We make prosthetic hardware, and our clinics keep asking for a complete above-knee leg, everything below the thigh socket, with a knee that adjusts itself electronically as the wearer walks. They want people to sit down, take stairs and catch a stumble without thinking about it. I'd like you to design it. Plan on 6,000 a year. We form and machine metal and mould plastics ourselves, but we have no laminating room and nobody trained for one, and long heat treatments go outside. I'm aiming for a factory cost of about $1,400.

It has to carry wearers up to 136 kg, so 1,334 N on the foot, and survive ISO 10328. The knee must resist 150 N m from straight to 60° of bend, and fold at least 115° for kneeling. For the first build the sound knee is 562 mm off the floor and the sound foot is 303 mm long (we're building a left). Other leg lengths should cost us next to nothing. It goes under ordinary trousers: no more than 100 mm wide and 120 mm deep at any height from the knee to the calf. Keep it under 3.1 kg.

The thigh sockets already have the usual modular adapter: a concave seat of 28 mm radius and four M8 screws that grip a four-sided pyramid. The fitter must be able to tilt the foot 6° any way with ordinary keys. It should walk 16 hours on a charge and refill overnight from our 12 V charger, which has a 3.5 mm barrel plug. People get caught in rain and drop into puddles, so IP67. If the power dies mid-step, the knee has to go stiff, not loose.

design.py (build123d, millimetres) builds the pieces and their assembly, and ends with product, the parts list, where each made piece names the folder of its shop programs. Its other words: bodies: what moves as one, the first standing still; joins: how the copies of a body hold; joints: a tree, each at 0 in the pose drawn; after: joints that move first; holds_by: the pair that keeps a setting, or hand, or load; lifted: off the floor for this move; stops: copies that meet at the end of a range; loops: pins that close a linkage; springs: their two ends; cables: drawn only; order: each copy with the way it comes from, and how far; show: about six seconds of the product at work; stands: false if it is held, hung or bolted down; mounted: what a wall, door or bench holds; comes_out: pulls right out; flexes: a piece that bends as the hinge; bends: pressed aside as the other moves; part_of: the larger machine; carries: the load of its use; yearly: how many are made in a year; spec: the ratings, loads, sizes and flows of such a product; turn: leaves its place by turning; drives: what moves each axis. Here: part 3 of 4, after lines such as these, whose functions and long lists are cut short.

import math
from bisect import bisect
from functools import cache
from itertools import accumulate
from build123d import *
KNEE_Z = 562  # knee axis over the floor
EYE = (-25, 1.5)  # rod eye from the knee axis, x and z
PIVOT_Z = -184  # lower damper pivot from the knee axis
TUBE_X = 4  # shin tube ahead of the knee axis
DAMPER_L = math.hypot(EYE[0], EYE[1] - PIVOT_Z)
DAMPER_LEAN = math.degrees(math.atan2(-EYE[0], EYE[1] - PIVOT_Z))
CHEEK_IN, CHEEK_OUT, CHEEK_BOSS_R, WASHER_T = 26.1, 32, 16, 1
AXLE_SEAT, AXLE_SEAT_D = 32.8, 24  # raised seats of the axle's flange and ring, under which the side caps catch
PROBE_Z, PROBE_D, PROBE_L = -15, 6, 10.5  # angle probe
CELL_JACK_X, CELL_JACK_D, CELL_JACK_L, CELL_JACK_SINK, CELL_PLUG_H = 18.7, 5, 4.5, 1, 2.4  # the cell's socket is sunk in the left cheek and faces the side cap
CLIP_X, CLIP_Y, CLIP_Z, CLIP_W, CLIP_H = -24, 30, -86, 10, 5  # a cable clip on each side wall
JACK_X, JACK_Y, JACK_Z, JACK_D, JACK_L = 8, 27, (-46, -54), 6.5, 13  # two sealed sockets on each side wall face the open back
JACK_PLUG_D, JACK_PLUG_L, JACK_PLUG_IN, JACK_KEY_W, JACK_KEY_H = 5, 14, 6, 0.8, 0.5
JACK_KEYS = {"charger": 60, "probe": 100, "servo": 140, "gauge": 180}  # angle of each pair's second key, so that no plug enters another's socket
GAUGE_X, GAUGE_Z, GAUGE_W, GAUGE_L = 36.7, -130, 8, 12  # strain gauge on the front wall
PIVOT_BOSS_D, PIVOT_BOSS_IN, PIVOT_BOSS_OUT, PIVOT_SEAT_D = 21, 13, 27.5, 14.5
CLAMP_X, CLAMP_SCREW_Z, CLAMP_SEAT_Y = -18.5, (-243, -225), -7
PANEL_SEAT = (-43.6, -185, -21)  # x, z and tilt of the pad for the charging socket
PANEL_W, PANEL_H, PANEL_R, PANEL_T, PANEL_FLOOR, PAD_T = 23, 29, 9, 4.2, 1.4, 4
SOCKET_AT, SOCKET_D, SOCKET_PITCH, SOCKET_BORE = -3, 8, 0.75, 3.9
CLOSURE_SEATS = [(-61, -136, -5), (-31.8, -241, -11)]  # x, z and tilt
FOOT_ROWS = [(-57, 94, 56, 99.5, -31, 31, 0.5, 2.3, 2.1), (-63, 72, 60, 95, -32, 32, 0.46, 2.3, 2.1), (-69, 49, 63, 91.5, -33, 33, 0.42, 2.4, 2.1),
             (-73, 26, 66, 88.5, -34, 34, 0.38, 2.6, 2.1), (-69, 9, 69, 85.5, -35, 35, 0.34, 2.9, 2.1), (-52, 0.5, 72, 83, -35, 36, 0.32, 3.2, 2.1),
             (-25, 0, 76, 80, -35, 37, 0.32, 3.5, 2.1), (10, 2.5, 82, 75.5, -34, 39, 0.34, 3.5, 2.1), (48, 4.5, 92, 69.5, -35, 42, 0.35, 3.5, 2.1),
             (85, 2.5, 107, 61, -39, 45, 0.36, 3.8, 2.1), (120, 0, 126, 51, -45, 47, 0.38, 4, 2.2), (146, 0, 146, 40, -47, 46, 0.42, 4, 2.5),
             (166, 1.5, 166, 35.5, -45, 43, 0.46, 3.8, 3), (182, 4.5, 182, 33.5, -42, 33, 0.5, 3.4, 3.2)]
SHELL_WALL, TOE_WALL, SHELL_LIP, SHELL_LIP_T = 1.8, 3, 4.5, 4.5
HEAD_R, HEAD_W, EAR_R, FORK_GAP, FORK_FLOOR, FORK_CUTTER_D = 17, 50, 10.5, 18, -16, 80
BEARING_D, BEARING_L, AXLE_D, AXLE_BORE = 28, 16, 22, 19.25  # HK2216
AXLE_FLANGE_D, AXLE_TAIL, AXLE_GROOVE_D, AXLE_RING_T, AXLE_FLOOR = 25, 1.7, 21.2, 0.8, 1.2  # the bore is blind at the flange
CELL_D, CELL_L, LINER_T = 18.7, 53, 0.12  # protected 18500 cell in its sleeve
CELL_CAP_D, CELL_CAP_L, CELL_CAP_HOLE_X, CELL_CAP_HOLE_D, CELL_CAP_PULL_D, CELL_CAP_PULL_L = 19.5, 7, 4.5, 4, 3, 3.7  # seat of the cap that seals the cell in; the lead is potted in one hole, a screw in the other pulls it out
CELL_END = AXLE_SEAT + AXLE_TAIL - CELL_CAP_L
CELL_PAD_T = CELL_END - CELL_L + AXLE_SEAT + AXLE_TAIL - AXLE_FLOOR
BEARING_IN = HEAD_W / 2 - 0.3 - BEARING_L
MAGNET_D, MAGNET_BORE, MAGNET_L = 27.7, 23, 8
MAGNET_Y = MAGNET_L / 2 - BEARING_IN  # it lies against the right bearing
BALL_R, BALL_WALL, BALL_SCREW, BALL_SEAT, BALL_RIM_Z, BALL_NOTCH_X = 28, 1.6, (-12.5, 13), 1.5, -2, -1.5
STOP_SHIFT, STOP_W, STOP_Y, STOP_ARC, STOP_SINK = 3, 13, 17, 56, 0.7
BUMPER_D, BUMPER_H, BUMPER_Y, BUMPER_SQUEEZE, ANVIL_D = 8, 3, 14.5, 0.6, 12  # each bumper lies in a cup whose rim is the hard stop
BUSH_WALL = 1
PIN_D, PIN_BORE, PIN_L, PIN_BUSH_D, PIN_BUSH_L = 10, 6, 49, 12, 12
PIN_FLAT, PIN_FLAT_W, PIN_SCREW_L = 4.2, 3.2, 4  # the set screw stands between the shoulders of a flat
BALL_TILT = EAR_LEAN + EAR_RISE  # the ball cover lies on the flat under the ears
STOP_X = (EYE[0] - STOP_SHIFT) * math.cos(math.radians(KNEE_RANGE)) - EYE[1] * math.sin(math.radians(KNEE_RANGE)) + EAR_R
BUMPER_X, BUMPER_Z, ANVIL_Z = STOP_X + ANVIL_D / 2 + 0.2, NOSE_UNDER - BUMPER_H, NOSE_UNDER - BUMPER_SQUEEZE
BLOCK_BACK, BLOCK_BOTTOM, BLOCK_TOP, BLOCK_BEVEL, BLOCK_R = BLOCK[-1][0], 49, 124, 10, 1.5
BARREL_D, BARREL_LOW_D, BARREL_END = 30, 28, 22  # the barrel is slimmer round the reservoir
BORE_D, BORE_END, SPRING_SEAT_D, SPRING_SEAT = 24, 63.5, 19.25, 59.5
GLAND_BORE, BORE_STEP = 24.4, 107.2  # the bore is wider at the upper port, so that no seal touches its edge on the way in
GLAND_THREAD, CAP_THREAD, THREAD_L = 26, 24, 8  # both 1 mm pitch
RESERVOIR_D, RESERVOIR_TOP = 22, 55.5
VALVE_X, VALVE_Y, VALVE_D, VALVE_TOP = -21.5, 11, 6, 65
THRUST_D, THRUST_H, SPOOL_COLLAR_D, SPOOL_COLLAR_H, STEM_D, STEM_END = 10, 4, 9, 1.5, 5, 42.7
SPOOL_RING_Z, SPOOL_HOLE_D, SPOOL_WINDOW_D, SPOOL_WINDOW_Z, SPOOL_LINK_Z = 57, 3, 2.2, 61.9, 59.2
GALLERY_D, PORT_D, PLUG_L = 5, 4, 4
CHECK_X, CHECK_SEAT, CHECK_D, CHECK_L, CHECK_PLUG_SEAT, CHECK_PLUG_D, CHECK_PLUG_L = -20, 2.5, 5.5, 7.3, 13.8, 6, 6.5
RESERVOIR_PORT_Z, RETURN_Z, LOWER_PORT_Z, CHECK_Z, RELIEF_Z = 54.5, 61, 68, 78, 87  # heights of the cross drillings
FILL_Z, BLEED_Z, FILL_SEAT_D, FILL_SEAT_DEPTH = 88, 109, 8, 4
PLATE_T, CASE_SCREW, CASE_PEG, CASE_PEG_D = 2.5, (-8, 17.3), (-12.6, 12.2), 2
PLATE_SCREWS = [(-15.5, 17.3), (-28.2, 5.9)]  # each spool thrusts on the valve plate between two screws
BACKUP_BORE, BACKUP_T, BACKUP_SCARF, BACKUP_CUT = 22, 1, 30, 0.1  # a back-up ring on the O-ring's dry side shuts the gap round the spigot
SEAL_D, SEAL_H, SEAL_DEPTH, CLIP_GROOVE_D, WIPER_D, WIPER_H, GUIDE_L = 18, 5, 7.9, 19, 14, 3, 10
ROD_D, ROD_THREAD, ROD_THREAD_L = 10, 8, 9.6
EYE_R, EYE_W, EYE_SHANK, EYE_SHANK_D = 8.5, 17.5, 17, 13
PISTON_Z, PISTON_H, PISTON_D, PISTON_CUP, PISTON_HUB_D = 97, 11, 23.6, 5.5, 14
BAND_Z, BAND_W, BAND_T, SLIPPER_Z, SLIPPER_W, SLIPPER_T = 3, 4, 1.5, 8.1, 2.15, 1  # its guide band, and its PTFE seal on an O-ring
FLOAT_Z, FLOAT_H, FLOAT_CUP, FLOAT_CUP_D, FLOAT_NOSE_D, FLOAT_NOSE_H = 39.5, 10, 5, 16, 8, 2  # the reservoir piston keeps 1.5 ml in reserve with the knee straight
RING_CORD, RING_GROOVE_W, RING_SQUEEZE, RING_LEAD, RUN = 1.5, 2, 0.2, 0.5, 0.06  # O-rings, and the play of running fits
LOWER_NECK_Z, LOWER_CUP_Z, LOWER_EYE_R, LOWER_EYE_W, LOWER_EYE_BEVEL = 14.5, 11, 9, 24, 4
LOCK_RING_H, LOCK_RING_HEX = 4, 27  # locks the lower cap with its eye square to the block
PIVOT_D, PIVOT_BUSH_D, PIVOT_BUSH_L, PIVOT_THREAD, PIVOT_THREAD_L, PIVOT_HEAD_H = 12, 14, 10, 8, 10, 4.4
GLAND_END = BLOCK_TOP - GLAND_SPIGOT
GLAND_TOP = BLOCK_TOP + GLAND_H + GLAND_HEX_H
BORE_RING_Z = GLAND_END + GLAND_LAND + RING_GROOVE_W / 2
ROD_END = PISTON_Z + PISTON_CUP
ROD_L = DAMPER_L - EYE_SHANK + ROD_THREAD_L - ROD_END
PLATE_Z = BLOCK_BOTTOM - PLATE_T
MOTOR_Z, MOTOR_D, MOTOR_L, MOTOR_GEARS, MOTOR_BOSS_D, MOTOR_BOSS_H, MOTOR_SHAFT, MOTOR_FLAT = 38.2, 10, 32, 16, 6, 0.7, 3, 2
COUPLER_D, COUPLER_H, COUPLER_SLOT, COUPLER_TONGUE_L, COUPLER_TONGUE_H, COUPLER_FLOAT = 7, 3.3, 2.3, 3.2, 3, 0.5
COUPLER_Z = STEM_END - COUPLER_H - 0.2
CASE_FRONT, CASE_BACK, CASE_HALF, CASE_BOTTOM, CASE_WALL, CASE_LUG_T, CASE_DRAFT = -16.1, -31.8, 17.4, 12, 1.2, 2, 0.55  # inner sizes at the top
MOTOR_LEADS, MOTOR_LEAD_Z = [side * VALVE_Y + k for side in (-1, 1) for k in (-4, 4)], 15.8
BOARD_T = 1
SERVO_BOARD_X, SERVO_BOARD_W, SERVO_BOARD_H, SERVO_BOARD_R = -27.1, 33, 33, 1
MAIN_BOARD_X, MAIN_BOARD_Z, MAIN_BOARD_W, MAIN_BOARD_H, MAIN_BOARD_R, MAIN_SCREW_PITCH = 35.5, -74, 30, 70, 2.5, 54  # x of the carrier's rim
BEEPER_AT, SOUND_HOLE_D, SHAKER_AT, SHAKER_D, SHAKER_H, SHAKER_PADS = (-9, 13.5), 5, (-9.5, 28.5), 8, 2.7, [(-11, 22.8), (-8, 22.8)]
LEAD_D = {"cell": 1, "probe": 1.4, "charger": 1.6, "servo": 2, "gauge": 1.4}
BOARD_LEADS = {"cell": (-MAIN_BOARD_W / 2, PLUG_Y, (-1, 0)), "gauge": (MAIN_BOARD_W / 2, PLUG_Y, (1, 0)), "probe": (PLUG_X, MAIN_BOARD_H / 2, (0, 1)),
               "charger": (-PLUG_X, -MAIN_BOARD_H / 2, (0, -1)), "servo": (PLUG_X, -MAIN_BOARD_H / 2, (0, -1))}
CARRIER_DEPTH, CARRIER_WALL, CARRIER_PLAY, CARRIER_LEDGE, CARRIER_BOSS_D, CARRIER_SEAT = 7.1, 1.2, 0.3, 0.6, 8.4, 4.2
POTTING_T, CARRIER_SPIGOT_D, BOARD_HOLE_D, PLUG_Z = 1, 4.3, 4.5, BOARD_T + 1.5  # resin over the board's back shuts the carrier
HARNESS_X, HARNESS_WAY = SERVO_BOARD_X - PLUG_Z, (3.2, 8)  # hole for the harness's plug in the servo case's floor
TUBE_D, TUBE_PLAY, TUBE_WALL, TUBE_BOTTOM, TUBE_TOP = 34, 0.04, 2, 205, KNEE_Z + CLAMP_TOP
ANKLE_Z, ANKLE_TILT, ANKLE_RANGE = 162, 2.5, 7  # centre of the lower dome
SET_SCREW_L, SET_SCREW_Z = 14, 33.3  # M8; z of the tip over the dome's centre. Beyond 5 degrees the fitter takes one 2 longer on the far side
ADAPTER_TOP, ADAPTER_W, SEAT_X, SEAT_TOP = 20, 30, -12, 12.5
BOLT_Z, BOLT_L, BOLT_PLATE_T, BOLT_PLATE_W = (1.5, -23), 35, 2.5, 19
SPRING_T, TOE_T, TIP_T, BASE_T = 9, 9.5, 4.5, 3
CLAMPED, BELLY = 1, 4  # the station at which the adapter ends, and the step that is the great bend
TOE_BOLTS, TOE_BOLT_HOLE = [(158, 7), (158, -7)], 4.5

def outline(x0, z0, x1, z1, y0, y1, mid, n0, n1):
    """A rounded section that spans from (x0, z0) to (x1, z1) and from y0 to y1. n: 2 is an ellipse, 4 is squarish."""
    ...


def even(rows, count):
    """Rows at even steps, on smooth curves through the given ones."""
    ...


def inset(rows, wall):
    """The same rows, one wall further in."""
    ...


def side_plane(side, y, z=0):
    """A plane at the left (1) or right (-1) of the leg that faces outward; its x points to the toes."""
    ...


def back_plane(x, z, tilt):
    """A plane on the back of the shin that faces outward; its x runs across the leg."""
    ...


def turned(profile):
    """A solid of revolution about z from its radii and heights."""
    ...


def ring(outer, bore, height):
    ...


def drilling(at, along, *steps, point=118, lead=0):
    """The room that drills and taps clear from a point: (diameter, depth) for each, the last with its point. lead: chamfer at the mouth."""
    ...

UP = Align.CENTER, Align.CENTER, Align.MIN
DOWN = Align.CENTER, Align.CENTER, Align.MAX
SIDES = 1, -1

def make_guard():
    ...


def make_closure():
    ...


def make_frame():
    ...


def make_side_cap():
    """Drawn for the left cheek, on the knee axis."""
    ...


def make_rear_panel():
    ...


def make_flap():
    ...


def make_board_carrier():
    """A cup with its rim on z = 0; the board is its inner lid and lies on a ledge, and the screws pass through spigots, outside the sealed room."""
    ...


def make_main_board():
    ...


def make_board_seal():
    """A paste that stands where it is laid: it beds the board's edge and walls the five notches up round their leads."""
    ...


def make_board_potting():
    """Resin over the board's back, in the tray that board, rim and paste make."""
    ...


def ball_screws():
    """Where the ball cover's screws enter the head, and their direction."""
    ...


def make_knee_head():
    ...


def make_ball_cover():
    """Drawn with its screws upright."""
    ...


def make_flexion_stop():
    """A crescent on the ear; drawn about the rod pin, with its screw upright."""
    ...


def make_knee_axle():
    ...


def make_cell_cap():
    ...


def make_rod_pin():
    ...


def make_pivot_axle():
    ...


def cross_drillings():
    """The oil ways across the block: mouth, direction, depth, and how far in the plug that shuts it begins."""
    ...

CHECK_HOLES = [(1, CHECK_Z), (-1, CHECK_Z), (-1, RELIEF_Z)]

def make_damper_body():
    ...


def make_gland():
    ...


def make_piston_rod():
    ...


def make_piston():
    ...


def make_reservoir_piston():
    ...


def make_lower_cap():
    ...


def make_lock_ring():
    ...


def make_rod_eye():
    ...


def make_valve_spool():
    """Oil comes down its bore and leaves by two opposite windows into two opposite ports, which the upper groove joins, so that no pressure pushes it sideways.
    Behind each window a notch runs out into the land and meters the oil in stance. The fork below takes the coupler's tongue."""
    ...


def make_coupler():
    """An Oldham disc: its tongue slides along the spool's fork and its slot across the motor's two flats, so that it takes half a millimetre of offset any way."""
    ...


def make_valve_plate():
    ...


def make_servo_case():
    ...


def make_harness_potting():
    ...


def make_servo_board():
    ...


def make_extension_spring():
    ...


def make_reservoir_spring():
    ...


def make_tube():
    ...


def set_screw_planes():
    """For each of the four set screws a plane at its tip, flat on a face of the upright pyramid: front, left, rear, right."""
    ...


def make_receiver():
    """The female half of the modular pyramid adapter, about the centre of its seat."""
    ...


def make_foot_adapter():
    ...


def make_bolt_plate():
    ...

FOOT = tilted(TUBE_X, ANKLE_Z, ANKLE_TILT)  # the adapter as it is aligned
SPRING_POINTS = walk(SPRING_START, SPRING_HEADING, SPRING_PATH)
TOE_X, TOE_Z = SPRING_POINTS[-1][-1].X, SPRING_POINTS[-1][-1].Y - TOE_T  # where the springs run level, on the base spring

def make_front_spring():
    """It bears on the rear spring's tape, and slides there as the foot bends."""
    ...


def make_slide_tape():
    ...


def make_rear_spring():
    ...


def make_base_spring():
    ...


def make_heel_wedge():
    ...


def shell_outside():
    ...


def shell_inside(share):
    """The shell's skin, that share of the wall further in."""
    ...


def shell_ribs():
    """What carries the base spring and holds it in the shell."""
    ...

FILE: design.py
def shell_room():
    (x0, z0, x1, z1, *_) = FOOT_ROWS[0]
    with BuildPart() as room:
        add(shell_inside(1))
        split(bisect_by=Plane((x0, 0, z0 - SHELL_LIP_T), z_dir=(z0 - z1, 0, x1 - x0)), keep=Keep.BOTTOM)  # the lip in which a connection cap would catch
        add(shell_ribs(), mode=Mode.SUBTRACT)
    return room.part


def shell_mouth(height=6):
    """The opening in the rim."""
    rim = Face(outline(*inset(even(FOOT_ROWS, 34), SHELL_LIP)[0]))
    return Solid.extrude(rim.moved(Pos(Z=-8)), (0, 0, 8 + height))


def make_foot_shell():
    with BuildPart() as shell:
        add(shell_outside())
        add(shell_room(), mode=Mode.SUBTRACT)
        add(shell_mouth(), mode=Mode.SUBTRACT)
    return shell.part


# ======== Bought parts

def screw(d, length, head, key, key_depth):
    """A socket screw: head is its outline from the shank up."""
    with BuildPart() as part:
        add(turned([(0, -length), (0.4 * d, -length), (d / 2, 0.1 * d - length), *head, (0, head[-1][1])]))
        with BuildSketch(Plane.XY.offset(head[-1][1])):
            RegularPolygon(key / 2, 6, major_radius=False)
        extrude(amount=-key_depth, mode=Mode.SUBTRACT)
    return part.part


def cap_screw(d, length):  # ISO 4762
    head, key = {2.5: (4.5, 2), 3: (5.5, 2.5), 4: (7, 3), 5: (8.5, 4)}[d]
    return screw(d, length, [(d / 2, 0), (head / 2, 0), (head / 2, 0.9 * d), (head / 2 - 0.08 * d, d)], key, d / 2)


def button_screw(d, length):  # ISO 7380
    head, key = {3: (5.7, 2), 8: (14, 5)}[d]
    return screw(d, length, [(d / 2, 0), (head / 2, 0), (head / 2, 0.08 * d), (0.4 * head, 0.36 * d), (0.22 * head, 0.55 * d)], key, 0.35 * d)


def countersunk_screw(d, length):  # ISO 10642
    return screw(d, length, [(d / 2, -0.62 * d), (1.12 * d, 0)], {3: 2, 4: 2.5}[d], 0.38 * d)


def set_screw(d, length):  # ISO 4026
    return screw(d, length, [(d / 2, 0)], d / 2, 0.39 * length)


def hexagon(flats, height):
    with BuildPart() as part:
        with BuildSketch():
            RegularPolygon(flats / 2, 6, major_radius=False)
        extrude(amount=height)
        edge = 0.06 * flats
        add(turned([(0, 0), (flats / 2, 0), (0.6 * flats, edge), (0.6 * flats, height - edge), (flats / 2, height), (0, height)]), mode=Mode.INTERSECT)
    return part.part


def make_foot_bolt():  # ISO 4017 M10
    with BuildPart() as bolt:
        add(hexagon(16, 6.4))
        add(turned([(0, 0), (5, 0), (5, 0.6 - BOLT_L), (4.4, -BOLT_L), (0, -BOLT_L)]))
    return bolt.part


def o_ring(bore, cord):
    with BuildPart() as part:
        Torus((bore + cord) / 2, cord / 2)
    return part.part


def open_ring(outer, bore, height, gap):
    with BuildPart() as part:
        add(ring(outer, bore, height))
        Box(outer, gap, 3 * height, align=(Align.MIN, Align.CENTER, Align.CENTER), mode=Mode.SUBTRACT)
    return part.part


def disc(d, height):
    with BuildPart() as part:
        Cylinder(d / 2, height, align=UP)
    return part.part


def nylock_nut():  # ISO 10511 M4
    with BuildPart() as part:
        add(hexagon(7, 3.2))
        with Locations((0, 0, 3.2)):
            Cone(3.3, 2.8, 1.8, align=UP)
        Hole(2)
    return part.part


def make_cable_clip():
    """A sprung arch on an adhesive foot; the cables run along y."""
    with BuildPart() as clip:
        Box(CLIP_W, CLIP_W, 1, align=UP)
        with BuildSketch(Plane.XZ), Locations((0, CLIP_H / 2)):
            RectangleRounded(CLIP_W - 1, CLIP_H, 2)
            RectangleRounded(CLIP_W - 3, CLIP_H - 2, 1, mode=Mode.SUBTRACT)
            with Locations((CLIP_W / 2 - 1, -0.8)):
                Rectangle(2, 0.8, mode=Mode.SUBTRACT)
        extrude(amount=2, both=True)
    return clip.part


def bush(bore, length):
    """A wrapped bush: a rolled strip with a lead-in at each end and an open joint."""
    outer = bore + 2 * BUSH_WALL
    with BuildPart() as part:
        Cylinder(outer / 2, length, align=UP)
        chamfer(part.edges().filter_by(GeomType.CIRCLE), 0.6, 0.6 * math.tan(math.radians(20)), reference=part.faces().filter_by(GeomType.CYLINDER)[0])
        Cylinder(bore / 2, 3 * length, mode=Mode.SUBTRACT)
        chamfer(part.edges().filter_by(GeomType.CIRCLE).filter_by(lambda e: abs(e.radius - bore / 2) < 0.01), 0.2 * BUSH_WALL)
        with Locations((0, -outer / 2, 0)):
            Box(0.1 + 0.008 * outer, outer, 3 * length, mode=Mode.SUBTRACT)
    return part.part


def make_bearing_cup():
    with BuildPart() as cup:
        Cylinder(BEARING_D / 2, BEARING_L)
        fillet(cup.edges().filter_by(GeomType.CIRCLE), 0.8)  # drawn and rolled over
        Cylinder(BEARING_D / 2 - 1, BEARING_L - 2, mode=Mode.SUBTRACT)
        Cylinder(AXLE_D / 2 + 0.4, BEARING_L, mode=Mode.SUBTRACT)  # the lips keep the cage in
    return Pos(0, 0, BEARING_L / 2) * cup.part


def make_bearing_needles():
    with BuildPart() as needles:
        Cylinder(AXLE_D / 2 + 1.5, BEARING_L - 2.2)  # the cage
        Cylinder(AXLE_D / 2 + 0.6, BEARING_L, mode=Mode.SUBTRACT)
        with PolarLocations(AXLE_D / 2 + 1, 29):
            Cylinder(0.99, BEARING_L - 3.4)
    return Pos(0, 0, BEARING_L / 2) * needles.part


def make_backup_ring():
    """ISO 3601-4, angle cut: it opens to pass the gland's land, and its ends overlap in the groove."""
    with BuildPart() as backup:
        add(ring(GLAND_BORE, BACKUP_BORE, BACKUP_T))
        with BuildSketch(Plane.YZ), Locations((0, BACKUP_T / 2)):
            Rectangle(4 * BACKUP_T, BACKUP_CUT, rotation=BACKUP_SCARF)
        extrude(amount=GLAND_BORE, mode=Mode.SUBTRACT)
    return backup.part


def make_rod_seal():
    """As fitted: the heel lies on z = 0, the lips point to +z."""
    r, w = ROD_D / 2, (SEAL_D - ROD_D) / 2
    shape = [(0.5, 0.55), (0.3, 1), (0.12, 1), (0, 0.82), (0.05, 0.4), (0.02, 0.06), (0.07, 0), (0.93, 0), (0.98, 0.06), (0.95, 0.4), (1, 0.82), (0.88, 1), (0.7, 1)]
    with BuildPart() as seal:
        with BuildSketch(Plane.XZ) as section:
            Polygon(*((r + u * w, v * SEAL_H) for u, v in shape), align=None)
            fillet(section.vertices().sort_by(lambda v: abs(v.X - r - w / 2))[0], 0.1 * w)
        revolve(axis=Axis.Z)
    return seal.part


def make_check_valve():
    """An insert that is expanded in its hole: a sprung ball lets oil pass toward +z only."""
    with BuildPart() as valve:
        add(turned([(1.4, 0), (CHECK_D / 2, 0), (CHECK_D / 2, CHECK_L), (1.6, CHECK_L), (1.6, CHECK_L - 0.5), (2.3, CHECK_L - 0.5), (2.3, 2.3), (1.4, 1.4)]))
        with Locations((0, 0, 2.45)):
            Sphere(1.8)
    return valve.part


def make_relief_valve():
    """An insert like the check valve; a stiff spring holds its small ball shut up to the set pressure."""
    with BuildPart() as valve:
        add(turned([(0.7, 0), (CHECK_D / 2, 0), (CHECK_D / 2, CHECK_L), (1.2, CHECK_L), (1.2, CHECK_L - 0.5), (2.3, CHECK_L - 0.5), (2.3, 1.6), (1.3, 1.6), (0.7, 1)]))
        with Locations((0, 0, 1.65)):
            Sphere(1)
    return valve.part


def jack_keys(name, play=0):
    """The two keys of a pair, along the part of the plug that enters."""
    with BuildPart() as keys:
        with Locations(Rot(Z=90), Rot(Z=90 + JACK_KEYS[name])), Locations((JACK_PLUG_D / 2 - JACK_KEY_H - play, 0, 0.5 - 10 * play)):
            Box(JACK_KEY_H + 0.3, JACK_KEY_W + 2 * play, JACK_PLUG_IN, align=(Align.MIN, Align.CENTER, Align.MIN))
    return keys.part


def harness_socket(name):
    """On a flat foot toward +y; its mouth lies on z = 0."""
    with BuildPart() as socket:
        with BuildSketch():
            Circle(JACK_D / 2)
            Rectangle(JACK_D, JACK_D / 2, align=(Align.CENTER, Align.MIN))
        extrude(amount=JACK_L)
        add(drilling((0, 0, 0), (0, 0, 1), (JACK_PLUG_D, JACK_PLUG_IN), point=180, lead=0.3), mode=Mode.SUBTRACT)
        add(jack_keys(name))
    return socket.part


def harness_plug(name):
    """As it sits in its socket."""
    with BuildPart() as plug:
        with Locations((0, 0, JACK_PLUG_IN)):
            Cylinder(JACK_PLUG_D / 2, JACK_PLUG_L, align=DOWN)
        add(jack_keys(name, 0.05), mode=Mode.SUBTRACT)
    return plug.part


def cell_plug_spigot():
    """What enters the cell's socket; a flat keys it."""
    with BuildPart() as spigot:
        Cylinder(CELL_JACK_D / 2 - 0.6, CELL_JACK_L - 1.5, align=DOWN)
        split(bisect_by=Plane.YZ.offset(CELL_JACK_D / 2 - 1.1), keep=Keep.BOTTOM)
    return spigot.part


def make_cell_socket():
    """Its mouth lies on z = 0."""
    with BuildPart() as socket:
        Cylinder(CELL_JACK_D / 2, CELL_JACK_L, align=DOWN)
        add(cell_plug_spigot(), mode=Mode.SUBTRACT)
    return socket.part


def make_cell_plug():
    """The lead leaves its head sideways."""
    with BuildPart() as plug:
        Cylinder(CELL_JACK_D / 2, CELL_PLUG_H, align=UP)
        add(cell_plug_spigot())
    return plug.part


def make_gearmotor():
    """Gearhead and motor; the gearhead's face lies on z = 0."""
    r = MOTOR_D / 2
    with BuildPart() as motor:
        add(turned([(0, MOTOR_BOSS_H), (MOTOR_BOSS_D / 2, MOTOR_BOSS_H), (MOTOR_BOSS_D / 2, 0), (r - 0.3, 0), (r, -0.3), (r, 0.3 - MOTOR_GEARS), (r - 0.3, -MOTOR_GEARS),
                    (r, -0.3 - MOTOR_GEARS), (r, 0.5 - MOTOR_L), (r - 0.5, -MOTOR_L), (0, -MOTOR_L)]))
        add(drilling((0, 0, MOTOR_BOSS_H), (0, 0, -1), (MOTOR_SHAFT + 0.04, MOTOR_BOSS_H + 4), (MOTOR_BOSS_D + 1.2, MOTOR_BOSS_H + 5.6), point=180), mode=Mode.SUBTRACT)
        with Locations((0, 0, -MOTOR_L)), GridLocations(6, 0, 2, 1):
            Box(0.3, 1.4, 1.8, align=DOWN)  # terminals
    return motor.part


def make_gearmotor_shaft():
    """With its last planet carrier."""
    top, flats = COUPLER_Z + COUPLER_SLOT - MOTOR_Z, MOTOR_BOSS_H + 0.1
    with BuildPart() as shaft:
        add(turned([(0, top), (MOTOR_SHAFT / 2 - 0.2, top), (MOTOR_SHAFT / 2, top - 0.2), (MOTOR_SHAFT / 2, -4.05), (MOTOR_BOSS_D / 2 + 0.5, -4.05), (MOTOR_BOSS_D / 2 + 0.5, -5.55), (0, -5.55)]))
        with Locations((0, 0, flats)), GridLocations(MOTOR_FLAT + MOTOR_SHAFT, 0, 2, 1):
            Box(MOTOR_SHAFT, MOTOR_SHAFT, top, align=UP, mode=Mode.SUBTRACT)
    return shaft.part


def make_charging_socket():
    with BuildPart() as socket:
        add(turned([(SOCKET_BORE / 2, 1.5), (5.1, 1.5), (5.1, 0), (SOCKET_D / 2, 0), (SOCKET_D / 2, -9), (0, -9), (0, -8), (SOCKET_BORE / 2, -8)]))
        with Locations((0, 0, -8)):
            Cylinder(0.65, 7.5, align=UP)
        with Locations((0, 0, -9)):
            Cylinder(3.2, 2, align=DOWN)  # resin over the solder tags
    return socket.part


def make_cell():
    """The protection board lies under the can, the button on top."""
    r, top = CELL_D / 2, CELL_L - 1.5
    return turned([(0, 0), (6.5, 0), (r, 1.5), (r, top - 0.6), (r - 0.6, top), (3.5, top), (3.2, CELL_L), (0, CELL_L)])


def make_strain_gauge():
    with BuildPart() as gauge:
        Box(GAUGE_L, GAUGE_W, 1, align=UP)
    return gauge.part


def backed_out(k):
    """How far set screw k stands out from its middle setting, once the foot is aligned."""
    tip = set_screw_planes()[k]
    face = Plane(Rot(0, -ANKLE_TILT, 0) * tip.location)
    lean = face.z_dir.dot(tip.z_dir)
    return ((face.origin - tip.origin).dot(face.z_dir) + 3.2 * math.sqrt(1 - lean ** 2)) / lean


# ======== Assembly

KNEE = Pos(Z=KNEE_Z)
DAMPER = KNEE * Location((0, 0, PIVOT_Z), (0, -DAMPER_LEAN, 0))
ANKLE = Pos(TUBE_X, 0, ANKLE_Z)
PANEL = KNEE * back_plane(*PANEL_SEAT).location
CARRIER = KNEE * Plane((MAIN_BOARD_X, 0, MAIN_BOARD_Z), x_dir=(0, -1, 0), z_dir=(-1, 0, 0)).location
MAIN_BOARD = CARRIER * Pos(Z=POTTING_T)
SERVO_BOARD = DAMPER * Plane((SERVO_BOARD_X, 0, CASE_BOTTOM + CASE_WALL + SERVO_BOARD_H / 2), x_dir=(0, -1, 0), z_dir=(-1, 0, 0)).location
VALVES = [DAMPER * Location((VALVE_X, side * VALVE_Y, 0), (0, 0, -90 * side)) for side in (-1, 1)]  # flexion, extension
STOPS = [KNEE * Location((EYE[0], side * STOP_Y, EYE[1]), (0, -90, 0)) for side in SIDES]
BOLT_SEAT = FOOT.location * Location((SEAT_X - 2 * SPRING_T, 0, sum(BOLT_Z) / 2), (0, -90, 0))
FLIP = Rot(X=180)
PLUGS = [(at + along * seat, along) for at, along, _, seat in cross_drillings()] + [(Vector(VALVE_X, 0, BLOCK_BOTTOM), Vector(0, 0, 1))]
CLIPS = [KNEE * Plane((CLIP_X, side * CLIP_Y, CLIP_Z), x_dir=(1, 0, 0), z_dir=(0, -side, 0)).location for side in SIDES]
# The harness's sockets: the side and the height of each
JACK_SEATS = {"charger": (1, JACK_Z[0]), "probe": (1, JACK_Z[1]), "servo": (-1, JACK_Z[0]), "gauge": (-1, JACK_Z[1])}
JACKS = {name: KNEE * Plane((JACK_X, side * (JACK_Y - JACK_D / 2), z), x_dir=(0, 0, -side), z_dir=(1, 0, 0)).location for name, (side, z) in JACK_SEATS.items()}


def facing(at, way):
    return Plane(at, z_dir=way).location


def across(side, y, x=0, z=0):
    """A place on the left or right whose z points outward."""
    return Pos(x, 0, z) * side_plane(side, y).location


if __name__ == "__main__":
    side_cap, closure, spool, coupler, flexion_stop = make_side_cap(), make_closure(), make_valve_spool(), make_coupler(), make_flexion_stop()
    assembly = Compound(children=[
        KNEE * make_knee_head(),  # Knee head-1
        KNEE * Rot(Y=BALL_TILT) * make_ball_cover(),  # Ball cover-1
        *[KNEE * facing(at - along * BALL_SEAT, -along) * button_screw(3, 6) for at, along in ball_screws()],  # Cover screw
        *[place * flexion_stop for place in STOPS],  # Flexion stop
        *[place * Pos(Z=EAR_R + STOP_SHIFT - STOP_SINK) * countersunk_screw(3, 6) for place in STOPS],  # Stop screw
        *[KNEE * across(side, BEARING_IN) * make_bearing_cup() for side in SIDES],  # Knee bearing cup
        *[KNEE * across(side, BEARING_IN) * make_bearing_needles() for side in SIDES],  # Knee bearing needles
        KNEE * across(1, -BEARING_IN) * ring(MAGNET_D, MAGNET_BORE, MAGNET_L),  # Angle magnet-1
        *[KNEE * across(side, FORK_GAP / 2 + 0.5, *EYE) * bush(PIN_D, PIN_BUSH_L) for side in SIDES],  # Ear bush
        KNEE * make_frame(),  # Frame-1
        *[KNEE * across(side, CHEEK_IN - WASHER_T - 0.05) * ring(2 * CHEEK_BOSS_R, AXLE_D + 0.2, WASHER_T) for side in SIDES],  # Thrust washer
        KNEE * across(1, -AXLE_SEAT) * make_knee_axle(),  # Knee axle-1
        KNEE * across(1, AXLE_SEAT + 0.02) * open_ring(AXLE_FLANGE_D, AXLE_GROOVE_D, AXLE_RING_T, 3),  # Axle ring-1
        KNEE * across(1, CELL_END - CELL_L) * make_cell(),  # Cell-1
        KNEE * across(1, CELL_END - CELL_L - CELL_PAD_T) * disc(CELL_D - 0.7, CELL_PAD_T),  # Cell pad-1
        KNEE * across(1, CELL_END - CELL_L - 2) * ring(AXLE_BORE - 0.04, AXLE_BORE - 0.04 - 2 * LINER_T, CELL_L + 1.5),  # Axle liner-1
        KNEE * across(1, CELL_END) * make_cell_cap(),  # Cell cap-1
        KNEE * across(1, CELL_END + CELL_CAP_L / 2) * o_ring(17, RING_CORD),  # Cap ring-1
        KNEE * across(1, CELL_END + 1, CELL_CAP_HOLE_X) * ring(CELL_CAP_HOLE_D, LEAD_D["cell"], CELL_CAP_L - 3),  # Lead potting-1
        KNEE * across(1, CHEEK_OUT - CELL_JACK_SINK, CELL_JACK_X) * make_cell_socket(),  # Cell socket-1
        KNEE * across(1, CHEEK_OUT - CELL_JACK_SINK, CELL_JACK_X) * make_cell_plug(),  # Cell plug-1
        *[KNEE * turn * side_cap for turn in (Rot(), FLIP)],  # Side cap
        *[KNEE * Pos(BUMPER_X, side * BUMPER_Y, BUMPER_Z) * FLIP * turned([(0, 0), (BUMPER_D / 2, 0), (BUMPER_D / 2 - 0.65, -BUMPER_H), (0, -BUMPER_H)]) for side in SIDES],  # Extension bumper
        KNEE * facing((STOP_X, MAGNET_Y, PROBE_Z), (1, 0, 0)) * disc(PROBE_D, PROBE_L),  # Angle probe-1
        KNEE * Plane((GAUGE_X, 0, GAUGE_Z), x_dir=(0, 0, 1), z_dir=(-1, 0, 0)).location * make_strain_gauge(),  # Strain gauge-1
        *[place * make_cable_clip() for place in CLIPS],  # Cable clip
        JACKS["charger"] * harness_socket("charger"),  # Charger socket-1
        JACKS["charger"] * harness_plug("charger"),  # Charger plug-1
        JACKS["probe"] * harness_socket("probe"),  # Probe socket-1
        JACKS["probe"] * harness_plug("probe"),  # Probe plug-1
        JACKS["servo"] * harness_socket("servo"),  # Servo socket-1
        JACKS["servo"] * harness_plug("servo"),  # Servo plug-1
        JACKS["gauge"] * harness_socket("gauge"),  # Gauge socket-1
        JACKS["gauge"] * harness_plug("gauge"),  # Gauge plug-1
        KNEE * across(1, 0, z=PIVOT_Z) * make_pivot_axle(),  # Pivot axle-1
        *[KNEE * across(side, PIVOT_BOSS_OUT, z=PIVOT_Z) * button_screw(PIVOT_THREAD, PIVOT_THREAD_L) for side in SIDES],  # Pivot screw
        MAIN_BOARD * make_main_board(),  # Main board-1
        MAIN_BOARD * Pos(*SHAKER_AT, BOARD_T) * disc(SHAKER_D, SHAKER_H),  # Vibration motor-1
        CARRIER * make_board_carrier(),  # Board carrier-1
        CARRIER * make_board_seal(),  # Board seal-1
        CARRIER * make_board_potting(),  # Board potting-1
        CARRIER * Pos(*BEEPER_AT, CARRIER_DEPTH) * disc(SOUND_HOLE_D + 4, 0.3),  # Sound membrane-1
        *[CARRIER * Pos(0, side * MAIN_SCREW_PITCH / 2, CARRIER_SEAT) * cap_screw(2.5, 8) for side in SIDES],  # Carrier screw
        PANEL * make_rear_panel(),  # Rear panel-1
        PANEL * Pos(0, SOCKET_AT, PANEL_FLOOR) * make_charging_socket(),  # Charging socket-1
        PANEL * make_flap(),  # Flap-1
        *[KNEE * across(-1, -CLAMP_SEAT_Y, CLAMP_X, z) * cap_screw(5, 20) for z in CLAMP_SCREW_Z],  # Clamp screw
        KNEE * make_guard(),  # Guard-1
        *[KNEE * back_plane(*seat).location * closure for seat in CLOSURE_SEATS],  # Closure
        DAMPER * make_damper_body(),  # Damper body-1
        *[DAMPER * facing(at, along) * disc(PORT_D, PLUG_L) for at, along in PLUGS],  # Port plug
        *[DAMPER * across(side, CHECK_SEAT, CHECK_X, CHECK_Z) * make_check_valve() for side in SIDES],  # Check valve
        DAMPER * across(-1, CHECK_SEAT + CHECK_L, CHECK_X, RELIEF_Z) * FLIP * make_relief_valve(),  # Relief valve-1
        *[DAMPER * across(side, CHECK_PLUG_SEAT, CHECK_X, z) * disc(CHECK_PLUG_D, CHECK_PLUG_L) for side, z in CHECK_HOLES],  # Check plug
        *[DAMPER * facing((BLOCK_BACK + FILL_SEAT_DEPTH, 0, z), (-1, 0, 0)) * ring(7, 4.1, 0.5) for z in (FILL_Z, BLEED_Z)],  # Sealing ring
        *[DAMPER * facing((BLOCK_BACK + FILL_SEAT_DEPTH - 0.5, 0, z), (-1, 0, 0)) * cap_screw(4, 5) for z in (FILL_Z, BLEED_Z)],  # Fill screw
        DAMPER * make_gland(),  # Gland-1
        DAMPER * Pos(Z=GLAND_END + SEAL_DEPTH) * FLIP * make_rod_seal(),  # Rod seal-1
        DAMPER * Pos(Z=GLAND_END + 1.45) * open_ring(CLIP_GROOVE_D, 14.6, 1, 4),  # Seal clip-1
        DAMPER * Pos(Z=GLAND_TOP - WIPER_H - GUIDE_L) * bush(ROD_D, GUIDE_L),  # Rod guide-1
        DAMPER * Pos(Z=GLAND_TOP - WIPER_H) * ring(WIPER_D, ROD_D, WIPER_H),  # Rod wiper-1
        DAMPER * Pos(Z=BORE_RING_Z) * o_ring(22, RING_CORD),  # Bore ring-1
        DAMPER * Pos(Z=BORE_RING_Z + RING_GROOVE_W / 2) * make_backup_ring(),  # Back-up ring-1
        DAMPER * Pos(Z=PISTON_Z + SLIPPER_Z) * o_ring(19.5, RING_CORD),  # Piston ring-1
        DAMPER * Pos(Z=PISTON_Z + SLIPPER_Z - 1) * ring(BORE_D, BORE_D - 2 * SLIPPER_T, 2),  # Piston seal-1
        DAMPER * Pos(Z=PISTON_Z + BAND_Z - BAND_W / 2 + 0.05) * open_ring(BORE_D - 0.05, BORE_D - 2 * BAND_T, BAND_W - 0.1, 1),  # Guide band-1
        DAMPER * Pos(Z=PISTON_Z) * make_piston(),  # Piston-1
        DAMPER * Pos(Z=ROD_END) * make_piston_rod(),  # Piston rod-1
        DAMPER * Pos(Z=DAMPER_L) * make_rod_eye(),  # Rod eye-1
        DAMPER * across(1, 0, z=DAMPER_L) * make_rod_pin(),  # Rod pin-1
        DAMPER * facing((-PIN_FLAT - PIN_SCREW_L, 0, DAMPER_L), (-1, 0, 0)) * set_screw(3, PIN_SCREW_L),  # Pin screw-1
        DAMPER * Pos(Z=SPRING_SEAT) * make_extension_spring(),  # Extension spring-1
        DAMPER * Pos(Z=FLOAT_Z) * make_reservoir_piston(),  # Reservoir piston-1
        DAMPER * Pos(Z=FLOAT_Z + FLOAT_H - 3.5) * o_ring(19.5, RING_CORD),  # Reservoir ring-1
        DAMPER * Pos(Z=LOWER_CUP_Z) * make_reservoir_spring(),  # Reservoir spring-1
        DAMPER * make_lower_cap(),  # Lower cap-1
        *[DAMPER * across(side, LOWER_EYE_W / 2 - 0.4 - PIVOT_BUSH_L) * bush(PIVOT_D, PIVOT_BUSH_L) for side in SIDES],  # Pivot bush
        DAMPER * Pos(Z=BARREL_END - LOCK_RING_H) * make_lock_ring(),  # Lock ring-1
        *[place * spool for place in VALVES],  # Valve spool

        *[place * Pos(Z=SPOOL_RING_Z) * o_ring(4.4, 1) for place in VALVES],  # Spool ring
        *[place * Pos(Z=BLOCK_BOTTOM) * ring(THRUST_D, STEM_D, THRUST_H) for place in VALVES],  # Spool bearing
        *[place * Pos(Z=STEM_END + 0.3) * ring(10, STEM_D, 3) for place in VALVES],  # Spool magnet
        DAMPER * Pos(Z=PLATE_Z) * make_valve_plate(),  # Valve plate-1
        *[DAMPER * Pos(x, side * y, PLATE_Z) * FLIP * countersunk_screw(3, 8) for x, y in PLATE_SCREWS for side in SIDES],  # Plate screw
        DAMPER * make_servo_case(),  # Servo case-1
        *[DAMPER * Pos(CASE_SCREW[0], side * CASE_SCREW[1], PLATE_Z - CASE_LUG_T) * FLIP * cap_screw(3, 10) for side in SIDES],  # Case screw
        *[place * Pos(Z=MOTOR_Z) * make_gearmotor() for place in VALVES],  # Gearmotor
        *[place * Pos(Z=MOTOR_Z) * make_gearmotor_shaft() for place in VALVES],  # Gearmotor shaft
        *[place * Pos(Z=COUPLER_Z) * coupler for place in VALVES],  # Coupler
        SERVO_BOARD * make_servo_board(),  # Servo board-1
        DAMPER * Pos(HARNESS_X, 0, CASE_BOTTOM) * make_harness_potting(),  # Harness potting-1
        Pos(TUBE_X, 0, TUBE_BOTTOM) * make_tube(),  # Tube-1
        ANKLE * make_receiver(),  # Receiver-1
        *[ANKLE * tip.offset(SET_SCREW_L + backed_out(k)).location * set_screw(8, SET_SCREW_L) for k, tip in enumerate(set_screw_planes())],  # Alignment screw
        FOOT.location * make_foot_adapter(),  # Foot adapter-1
        BOLT_SEAT * make_bolt_plate(),  # Bolt plate-1
        *[BOLT_SEAT * Location((side * (BOLT_Z[0] - BOLT_Z[1]) / 2, 0, BOLT_PLATE_T), (0, 0, 10 * side)) * make_foot_bolt() for side in SIDES],  # Foot bolt
        Pos() * make_front_spring(),  # Front spring-1
        Pos() * make_slide_tape(),  # Slide tape-1
        Pos() * make_rear_spring(),  # Rear spring-1
        Pos() * make_base_spring(),  # Base spring-1
        *[Pos(x, y, TOE_Z - BASE_T) * FLIP * countersunk_screw(4, 16) for x, y in TOE_BOLTS],  # Toe bolt
        *[Pos(x, y, TOE_Z + TIP_T) * nylock_nut() for x, y in TOE_BOLTS],  # Toe nut
        Pos() * make_heel_wedge(),  # Heel wedge-1
        Pos() * make_foot_shell(),  # Foot shell-1
    ])


def copies(name, count=2):
    return [f"{name}-{k + 1}" for k in range(count)]


def spot(place, *point):
    return list((place * Pos(*point)).position)


def way(place, *direction):
    return list((place * Pos(*direction)).position - place.position)


def made(material, finish, *threads):
    return {"material": material, "finish": finish, "threads": list(threads)}


def bought(name, material, finish, grams, *threads):
    return {"bought": name, "material": material, "finish": finish, "grams": grams, "threads": list(threads)}


def thread(male, d, pitch, start, end):
    return {"male": male, "d": d, "pitch": pitch, "from": list(start), "to": list(end)}


def along_z(male, d, z0, z1, pitch=1):
    return thread(male, d, pitch, (0, 0, z0), (0, 0, z1))


def put(names, come_from, travel=40):
    return {"put": [names] if isinstance(names, str) else names, "from": list(come_from), "travel": travel}


def from_both_sides(name, travel=30, place=KNEE):
    return [put(f"{name}-{k + 1}", way(place, 0, side, 0), travel) for k, side in enumerate(SIDES)]


# The frame goes to a heat treater for its T6, and the titanium forgings for their ageing; those are no steps of this shop
TITANIUM = "titanium grade 5"  # Ti-6Al-4V
PIECES = {
    "Guard": made("TPU", "#4b4541 plastic"),
    "Closure": made("PA6", "#2b2b2b plastic"),
    "Frame": made("aluminium A356", "#ecd9c0 paint", thread(False, SOCKET_D, SOCKET_PITCH, *(back_plane(*PANEL_SEAT).from_local_coords((0, SOCKET_AT, z)) for z in (0, -PAD_T)))),
    "Side cap": made("TPU", "#3a3534 plastic"),
    "Rear panel": made("PA6", "#3a3534 plastic"),
    "Flap": made("TPU", "#3a3534 plastic"),
    "Board carrier": made("PC-ABS V0", "black plastic"),
    "Main board": made("FR4", "green"),
    "Knee head": made(TITANIUM, "#b4aea6 stainless steel"),
    "Ball cover": made("PA6", "#77706c plastic"),
    "Flexion stop": made("TPU", "#e6dcbc plastic"),
    "Knee axle": made("stainless steel 420", "stainless steel"),
    "Cell cap": made("PC", "black plastic"),
    "Rod pin": made("stainless steel 420", "stainless steel"),
    "Pivot axle": made("stainless steel 420", "stainless steel"),
    "Damper body": made("aluminium 6061-T6", "aluminium", along_z(False, GLAND_THREAD, BLOCK_TOP, BLOCK_TOP - THREAD_L), along_z(False, CAP_THREAD, BARREL_END, BARREL_END + THREAD_L + 1.5)),
    "Gland": made("aluminium 7075-T6", "aluminium", along_z(True, GLAND_THREAD, BLOCK_TOP - 2, BLOCK_TOP - 6.5)),
    "Piston rod": made("stainless steel 420", "stainless steel", along_z(True, ROD_THREAD, 0, ROD_THREAD_L - 1.6), along_z(True, ROD_THREAD, ROD_L, ROD_L - ROD_THREAD_L + 1.6)),
    "Piston": made("aluminium 7075-T6", "aluminium", along_z(False, ROD_THREAD, PISTON_CUP, PISTON_CUP + ROD_THREAD_L)),
    "Reservoir piston": made("aluminium 6061-T6", "aluminium"),
    "Lower cap": made("aluminium 7075-T6", "aluminium", along_z(True, CAP_THREAD, LOWER_NECK_Z + 2, BARREL_END + THREAD_L)),
    "Lock ring": made("aluminium 7075-T6", "aluminium", along_z(False, CAP_THREAD, 0, LOCK_RING_H)),
    "Rod eye": made("stainless steel 316", "stainless steel", along_z(False, ROD_THREAD, -EYE_SHANK, -PIN_D / 2)),
    "Valve spool": made("stainless steel 420", "stainless steel"),
    "Coupler": made("acetal (POM)", "white plastic"),
    "Valve plate": made("aluminium 6061-T6", "aluminium"),
    "Servo case": made("PC-ABS V0", "black plastic"),
    "Servo board": made("FR4", "green"),
    "Extension spring": made("spring steel", "steel"),
    "Reservoir spring": made("spring steel", "steel"),
    "Tube": made("aluminium 6061-T6", "aluminium"),
    "Receiver": made(TITANIUM, "#cfc4b8 stainless steel"),
    "Foot adapter": made(TITANIUM, "#353331 paint"),
    "Bolt plate": made(TITANIUM, "stainless steel"),
    "Front spring": made(TITANIUM, "#45403b paint"),
    "Rear spring": made(TITANIUM, "#45403b paint"),
    "Base spring": made(TITANIUM, "#45403b paint"),
    "Heel wedge": made("foam", "dark grey"),
    "Foot shell": made("TPU", "#f0b48c plastic"),
}
for name, piece in PIECES.items():
    piece["folder"] = name.lower().replace(" ", "_")
PIECES |= {name: {"bought": size, "finish": "stainless steel"} for name, size in {
    "Cover screw": "ISO7380 M3x6", "Stop screw": "ISO10642 M3x6", "Carrier screw": "ISO4762 M2.5x8", "Clamp screw": "ISO4762 M5x20", "Fill screw": "ISO4762 M4x5",
    "Pin screw": "ISO4026 M3x4", "Plate screw": "ISO10642 M3x8", "Case screw": "ISO4762 M3x10", "Alignment screw": "ISO4026 M8x14", "Foot bolt": "ISO4017 M10x35",
    "Toe bolt": "ISO10642 M4x16", "Toe nut": "ISO10511 M4", "Pivot screw": "ISO7380 M8x10"}.items()}
for name in ("Foot bolt", "Pivot screw", "Clamp screw"):
    PIECES[name]["material"] = TITANIUM
PIECES |= {name: {"bought": size, "material": "rubber NBR", "finish": "black rubber"} for name, size in {
    "Bore ring": "ORING 22x1.5", "Piston ring": "ORING 19.5x1.5", "Reservoir ring": "ORING 19.5x1.5", "Spool ring": "ORING 4.4x1", "Cap ring": "ORING 17x1.5", "Extension bumper": "FOOT 8x3"}.items()}
GEARMOTOR = "medical-grade ironless gear motor 10 x 32, precious-metal brushes, planetary 100:1, 3 V, 100 rpm, 0.5 A stalled, 2000 h in start-stop duty, shaft with two flats"
LINED = "mild steel strip with sintered bronze and PTFE lining", "tin-plated steel"
PIECES |= {
    "Knee bearing cup": bought("drawn cup needle bearing HK2216-2RS, 22 x 28 x 16, sealed", "case-hardened sheet steel", "bright steel", 11.55),
    "Knee bearing needles": bought("drawn cup needle bearing HK2216-2RS, 22 x 28 x 16, sealed", "bearing steel 100Cr6 needles in a steel cage", "bright steel", 9.45),
    "Thrust washer": bought("PTFE thrust washer 22 x 32 x 1", "PTFE", "white plastic", 0.9),
    "Axle ring": bought("spiral retaining ring for a 22 shaft, 0.8 thick", "stainless steel", "stainless steel", 0.8) | {"flexible": True},
    "Ear bush": bought("wrapped composite bush 10 x 12 x 12", *LINED, 3.1),
    "Rod guide": bought("wrapped composite bush 10 x 12 x 10", *LINED, 2.6),
    "Pivot bush": bought("wrapped composite bush 12 x 14 x 10", *LINED, 3.1),
    "Slide tape": bought("self-adhesive polyamide slide tape 18 x 0.5", "PA6", "black plastic", 1.9) | {"flexible": True},
    "Cable clip": bought("self-adhesive cable clip 10 x 10 x 5", "PA6", "white plastic", 0.2),
    "Angle magnet": bought("ring magnet 27.7 x 23 x 8, N42, magnetised across", "neodymium", "nickel", 11.2),
    "Spool magnet": bought("ring magnet 10 x 5 x 3, magnetised across", "neodymium", "nickel", 1.3),
    "Angle probe": bought("magnetoresistive (TMR) angle sensor for 3 to 20 mT with sine and cosine outputs, potted probe 6 x 10.5, 3.3 V, with lead", "plastic", "black plastic", 2),
    "Strain gauge": bought("strain gauge full bridge 1 kOhm, 3.3 V, encapsulated, with lead and plug", "plastic", "#c98a2b plastic", 1),
    "Vibration motor": bought("coin vibration motor 8 x 2.7, 3 V 0.2 W, self-adhesive, with leads", "steel", "steel", 1),
    "Cell": bought("protected lithium-ion cell 18500, 18.7 x 53 in its shrink sleeve, 3.6 V 2.25 Ah, with protection board, thermistor and lead", "steel", "#2d62b5 plastic", 36),
    "Cell pad": bought("closed-cell EPDM foam pad 18 x 10", "foam", "black rubber", 0.4),
    "Cell socket": bought("sealed miniature panel socket 5 x 4.5, 3 poles, 2 A, IP67, keyed, with lead", "PA6", "black plastic", 0.3),
    "Cell plug": bought("sealed miniature right-angle plug 5 x 5.4, 3 poles, 2 A, IP67, keyed", "PA6", "black plastic", 0.2),
    "Lead potting": bought("soft polyurethane sealing compound", "polyurethane resin", "black plastic", 0.1),
    **{f"{name.capitalize()} {half}": bought(f"sealed miniature {half} {size}, 4 poles, 2 A, IP67, keys at 0 and {key} degrees, with 4-core cable", "PA6", "black plastic", grams)
       for name, key in JACK_KEYS.items() for half, size, grams in (("socket", "6.5 x 13", 0.6), ("plug", "5 x 14", 0.4))},
    "Board seal": bought("non-slump polyurethane dam resin for dam-and-fill potting", "polyurethane resin", "black plastic", 0.4),
    "Board potting": bought("soft polyurethane potting resin", "polyurethane resin", "black plastic", 3),
    "Harness potting": bought("soft polyurethane sealing compound", "polyurethane resin", "black plastic", 0.1),
    "Sound membrane": bought("acoustic vent membrane on a self-adhesive polyester ring, 9 across, IP67", "PET", "white plastic", 0.02),
    "Axle liner": bought("self-adhesive polyester insulating film, 0.12 thick", "PET", "white plastic", 0.55),
    "Charging socket": bought("sealed DC barrel socket, panel 3.5 x 1.35, M8, short, 12 V 1 A, IP67 with nothing plugged in, potted tags, with two-core lead", "pa6, glass-filled", "black plastic", 1, along_z(True, SOCKET_D, 0, -9, SOCKET_PITCH)),
    "Port plug": bought("pull-type expander sealing plug 4 x 4 for a plain hole, 350 bar", "stainless steel", "stainless steel", 0.35),
    "Check plug": bought("pull-type expander sealing plug 6 x 6.5 for a plain hole, 350 bar", "stainless steel", "stainless steel", 1.2),
    "Check valve": bought("expander insert check valve 5.5 x 7.3, 280 bar, opens at 0.1 bar", "stainless steel", "stainless steel", 0.7),
    "Relief valve": bought("expander insert relief valve 5.5 x 7.3, 280 bar, opens at 220 bar", "stainless steel", "stainless steel", 0.7),
    "Piston seal": bought("PTFE piston slipper seal 24 x 22 x 2, 400 bar", "PTFE", "#8a6a45 plastic", 0.4) | {"flexible": True},
    "Guide band": bought("PTFE piston guide band 24 x 21 x 4, split", "PTFE", "#8a6a45 plastic", 1.2) | {"flexible": True},
    "Back-up ring": bought("PTFE back-up ring 22 x 24.4 x 1, angle cut, 400 bar", "PTFE", "white plastic", 0.2) | {"flexible": True},
    "Sealing ring": bought("copper sealing ring 4 x 7 x 0.5", "copper", "copper", 0.1),
    "Rod seal": bought("hydraulic rod seal 10 x 18 x 5, polyurethane u-cup, 400 bar", "polyurethane 93 shore a", "blue", 0.84),
    "Rod wiper": bought("rod wiper 10 x 14 x 3", "rubber NBR", "black rubber", 0.3),
    "Seal clip": bought("spiral retaining ring for an 18 bore, 1 thick, groove 19 x 1.1", "stainless steel", "stainless steel", 0.7) | {"flexible": True},
    "Spool bearing": bought("miniature thrust ball bearing F5-10M, 5 x 10 x 4", "bearing steel 100Cr6", "bright steel", 1.3),
    "Gearmotor": bought(GEARMOTOR, "steel", "nickel", 11.5),
    "Gearmotor shaft": bought(GEARMOTOR, "steel", "steel", 1),
}


def lead(d, finish, *stations):
    """A cable through stations (body, place, points in that place); at each point it heads from the one before to the one after."""
    points = [(body, Vector(spot(place, *point))) for body, place, *run in stations for point in run]
    heading = lambda k: (points[min(k + 1, len(points) - 1)][1] - points[max(k - 1, 0)][1]).normalized()
    return {"d": d, "finish": finish, "through": [[body, list(point), list(heading(k))] for k, (body, point) in enumerate(points)]}


def to_plug(name, *points):
    """A lead through some points on the side of its socket and into the back of its plug."""
    (side, z), y, end = JACK_SEATS[name], JACK_Y - JACK_D / 2, JACK_X + JACK_PLUG_IN - JACK_PLUG_L
    return "shin", KNEE, *((u, side * v, w) for u, v, w in (*points, (end - 1.5, y, z), (end, y, z)))


def from_socket(name, *points):
    """A lead from the back of its socket through some points on that side."""
    (side, z), y, end = JACK_SEATS[name], JACK_Y - JACK_D / 2, JACK_X + JACK_L
    return "shin", KNEE, *((u, side * v, w) for u, v, w in ((end, y, z), *points))


def to_board(name):
    """A lead through the paste in its notch to its socket on the main board."""
    x, y, (u, v) = BOARD_LEADS[name]
    return "shin", MAIN_BOARD, *((x + u * out, y + v * out, PLUG_Z) for out in (3.5, -0.6))


def pairs(name, other, how, count=2):
    return [[copy, other, how] for copy in copies(name, count)]


def group(name, *steps):
    return {"group": name, "steps": list(steps)}


def first(name):
    return {"put": [name]}


def poured(name):
    return {"put": [name], "in_place": "poured"}


def pose(knee, flexion, extension, foot, seconds):
    eye = Vector(EYE).rotate(Axis.Z, knee)
    stroke = DAMPER_L - math.hypot(eye.X, eye.Y - PIVOT_Z)
    return {"move": {"knee": knee, "flexion valve": flexion, "extension valve": extension, "foot flex": foot, "reservoir": -stroke * (ROD_D / RESERVOIR_D) ** 2}, "seconds": seconds}


X, Y, Z = (1, 0, 0), (0, 1, 0), (0, 0, 1)
BELOW, RIGHT, BEHIND = (0, 0, -1), (0, -1, 0), (-1, 0, 0)
ALONG_ROD, UNDER_DAMPER, BEHIND_DAMPER = way(DAMPER, *Z), way(DAMPER, *BELOW), way(DAMPER, -1, 0, 0)
BEHIND_FOOT = way(FOOT.location, -1, 0, 0)
VALVE_NAMES = "flexion valve", "extension valve"
SCREW_NAMES = [f"{side} alignment screw" for side in ("front", "left", "rear", "right")]
BACKED_OFF, SCREWED_OUT = 1620, 3960  # four turns and a half free the pyramid for its whole range, eleven take a screw out
STROKE = DAMPER_L - (-PIVOT_Z - math.hypot(*EYE))
OIL_BAR = 220  # the relief valve opens here: 10 kN on the piston, 150 N m at the knee up to 60 degrees of bend
FLEX_AT = SPRING_POINTS[CLAMPED + 1][-1]  # the springs bend from under the adapter on
# Ways of the leads on either side: under the servo case, up the wall and through the clip; round under the lower socket; and down the front corner
UP_THE_WALL = [(-27, 13, -189), (-24.8, 20, -187.5), (-23.2, 22.8, -181), (-23, 23.5, -173), (-24, 26, -150), *((CLIP_X, CLIP_Y - CLIP_H / 2, CLIP_Z + z) for z in (-CLIP_W / 2, CLIP_W / 2)),
               (-19.5, 26, -69), (-13, 24.6, -55), (-7.5, 24, -47.8)]
UNDER_THE_SOCKET = [(8, 26, -64.5), (0, 25.2, -64), (-4.6, 24.6, -62), (-6, 24.2, -58.7), (-4.6, 23.9, -55.3)]
DOWN_THE_CORNER = [(23.8, 23.3, -46.7), (26.3, 22.3, -49.3), (27.2, 21.3, -55), (26.8, 20.5, -100), (27, 19.8, -113), (29, 16.5, -119), (31.3, 12, -118)]
PLUGGED = [name.capitalize() for name in JACKS]
SOCKETS, HARNESS_PLUGS = ([f"{name} {half}-1" for name in PLUGGED] for half in ("socket", "plug"))
MOTOR_WAY = [(VALVE_X - 0.7, 3, MOTOR_Z - MOTOR_L - 1), (-24.3, 3.7, 5.6), (-25.6, 4, 8), (-25.7, 4, 13.6), (SERVO_BOARD_X, 4, MOTOR_LEAD_Z)]  # from a terminal up the sump's corner to its pad

product = {
    "name": "Above-knee prosthesis with microprocessor knee",
    "yearly": 6000,
    "part_of": "prosthesis with its thigh socket",
    "stands": False,
    "mounted": ["Knee head-1"],
    "pieces": PIECES,
    "bodies": {
        "head": ["Knee head-1"],
        "shin": ["Frame-1", *copies("Knee bearing needles"), *copies("Thrust washer"), "Knee axle-1", "Axle ring-1", *copies("Side cap"),
                 "Cell-1", "Cell pad-1", "Axle liner-1", "Cell cap-1", "Cap ring-1", "Lead potting-1", "Cell socket-1", "Cell plug-1",
                 *copies("Extension bumper"), "Angle probe-1", "Strain gauge-1", *copies("Cable clip"), *SOCKETS, *HARNESS_PLUGS,
                 "Pivot axle-1", *copies("Pivot screw"), "Main board-1", "Board carrier-1", "Board seal-1", "Board potting-1", "Sound membrane-1", *copies("Carrier screw"),
                 "Vibration motor-1", "Rear panel-1", "Charging socket-1", "Flap-1", *copies("Clamp screw"), "Guard-1", *copies("Closure"), "Tube-1", "Receiver-1"],
        "damper": ["Damper body-1", *copies("Port plug", len(PLUGS)), *copies("Check valve"), "Relief valve-1", *copies("Check plug", len(CHECK_HOLES)), *copies("Sealing ring"), *copies("Fill screw"),
                   "Gland-1", "Rod seal-1", "Seal clip-1", "Rod guide-1", "Rod wiper-1", "Bore ring-1", "Back-up ring-1", "Extension spring-1", "Reservoir spring-1", "Lower cap-1", "Lock ring-1", *copies("Pivot bush"), *copies("Spool bearing"),
                   "Valve plate-1", *copies("Plate screw", 2 * len(PLATE_SCREWS)), "Servo case-1", *copies("Case screw"), *copies("Gearmotor"), "Servo board-1", "Harness potting-1"],
        "rod": ["Piston rod-1", "Piston-1", "Piston ring-1", "Piston seal-1", "Guide band-1", "Rod eye-1", "Rod pin-1", "Pin screw-1"],
        "reservoir piston": ["Reservoir piston-1", "Reservoir ring-1"],
        **{name: [f"{piece}-{k + 1}" for piece in ("Valve spool", "Spool ring", "Spool magnet", "Coupler", "Gearmotor shaft")] for k, name in enumerate(VALVE_NAMES)},
        **{name: [f"Alignment screw-{k + 1}"] for k, name in enumerate(SCREW_NAMES)},
        "foot": ["Foot adapter-1", "Bolt plate-1", *copies("Foot bolt"), "Front spring-1", "Slide tape-1", "Rear spring-1"],
        "sole": ["Base spring-1", *copies("Toe bolt", len(TOE_BOLTS)), *copies("Toe nut", len(TOE_BOLTS)), "Heel wedge-1", "Foot shell-1"],
    },
    # Rod, gland, lower cap, axle screws and foot screws go in with locking compound, which is not listed as a join
    "joins": [
        *pairs("Knee bearing cup", "Knee head-1", "press"), *pairs("Ear bush", "Knee head-1", "press"), ["Angle magnet-1", "Knee head-1", "glue"],
        ["Knee axle-1", "Frame-1", "press"], ["Axle liner-1", "Knee axle-1", "glue"], ["Lead potting-1", "Cell cap-1", "glue"],
        ["Cap ring-1", "Cell cap-1", "press"], ["Cap ring-1", "Knee axle-1", "press"],  # the squeezed O-ring grips both
        ["Cell socket-1", "Frame-1", "glue"], ["Cell plug-1", "Cell socket-1", "press"], ["Board seal-1", "Board carrier-1", "glue"], ["Board seal-1", "Main board-1", "glue"],
        *pairs("Side cap", "Frame-1", "snap"), *pairs("Extension bumper", "Frame-1", "glue"), ["Angle probe-1", "Frame-1", "glue"], ["Strain gauge-1", "Frame-1", "glue"],
        ["Side cap-1", "Axle ring-1", "snap"], ["Side cap-2", "Knee axle-1", "snap"],
        ["Vibration motor-1", "Main board-1", "glue"], ["Board potting-1", "Board carrier-1", "glue"], ["Board potting-1", "Main board-1", "glue"], ["Sound membrane-1", "Board carrier-1", "glue"],
        *([socket, "Frame-1", "glue"] for socket in SOCKETS), *([plug, socket, "press"] for plug, socket in zip(HARNESS_PLUGS, SOCKETS)),
        *pairs("Cable clip", "Frame-1", "glue"), ["Flap-1", "Frame-1", "snap"], ["Flap-1", "Charging socket-1", "press"],
        ["Guard-1", "Frame-1", "snap"], *pairs("Closure", "Guard-1", "snap"),  # the guard is spread at its seam and wrapped round the frame
        ["Tube-1", "Frame-1", "clamp"],  # toe-out is set by turning the tube in the slack clamp, which is not listed as a joint
        ["Receiver-1", "Tube-1", "glue"],
        # A pin spreads each plug and valve insert in its hole
        *pairs("Port plug", "Damper body-1", "crimp", len(PLUGS)), *pairs("Check valve", "Damper body-1", "crimp"), ["Relief valve-1", "Damper body-1", "crimp"],
        *pairs("Check plug", "Damper body-1", "crimp", len(CHECK_HOLES)),
        ["Rod guide-1", "Gland-1", "press"], ["Rod wiper-1", "Gland-1", "press"],
        *pairs("Pivot bush", "Lower cap-1", "press"), *pairs("Gearmotor", "Servo case-1", "glue"),
        ["Harness potting-1", "Servo case-1", "glue"], ["Valve plate-1", "Damper body-1", "glue"], ["Servo case-1", "Valve plate-1", "glue"],  # sealant under the screws
        *([f"Spool magnet-{k}", f"Valve spool-{k}", "glue"] for k in (1, 2)),
        ["Slide tape-1", "Rear spring-1", "glue"], ["Heel wedge-1", "Base spring-1", "glue"], ["Foot shell-1", "Base spring-1", "snap"],  # the shell is stretched on, over a sock that is not drawn
    ],
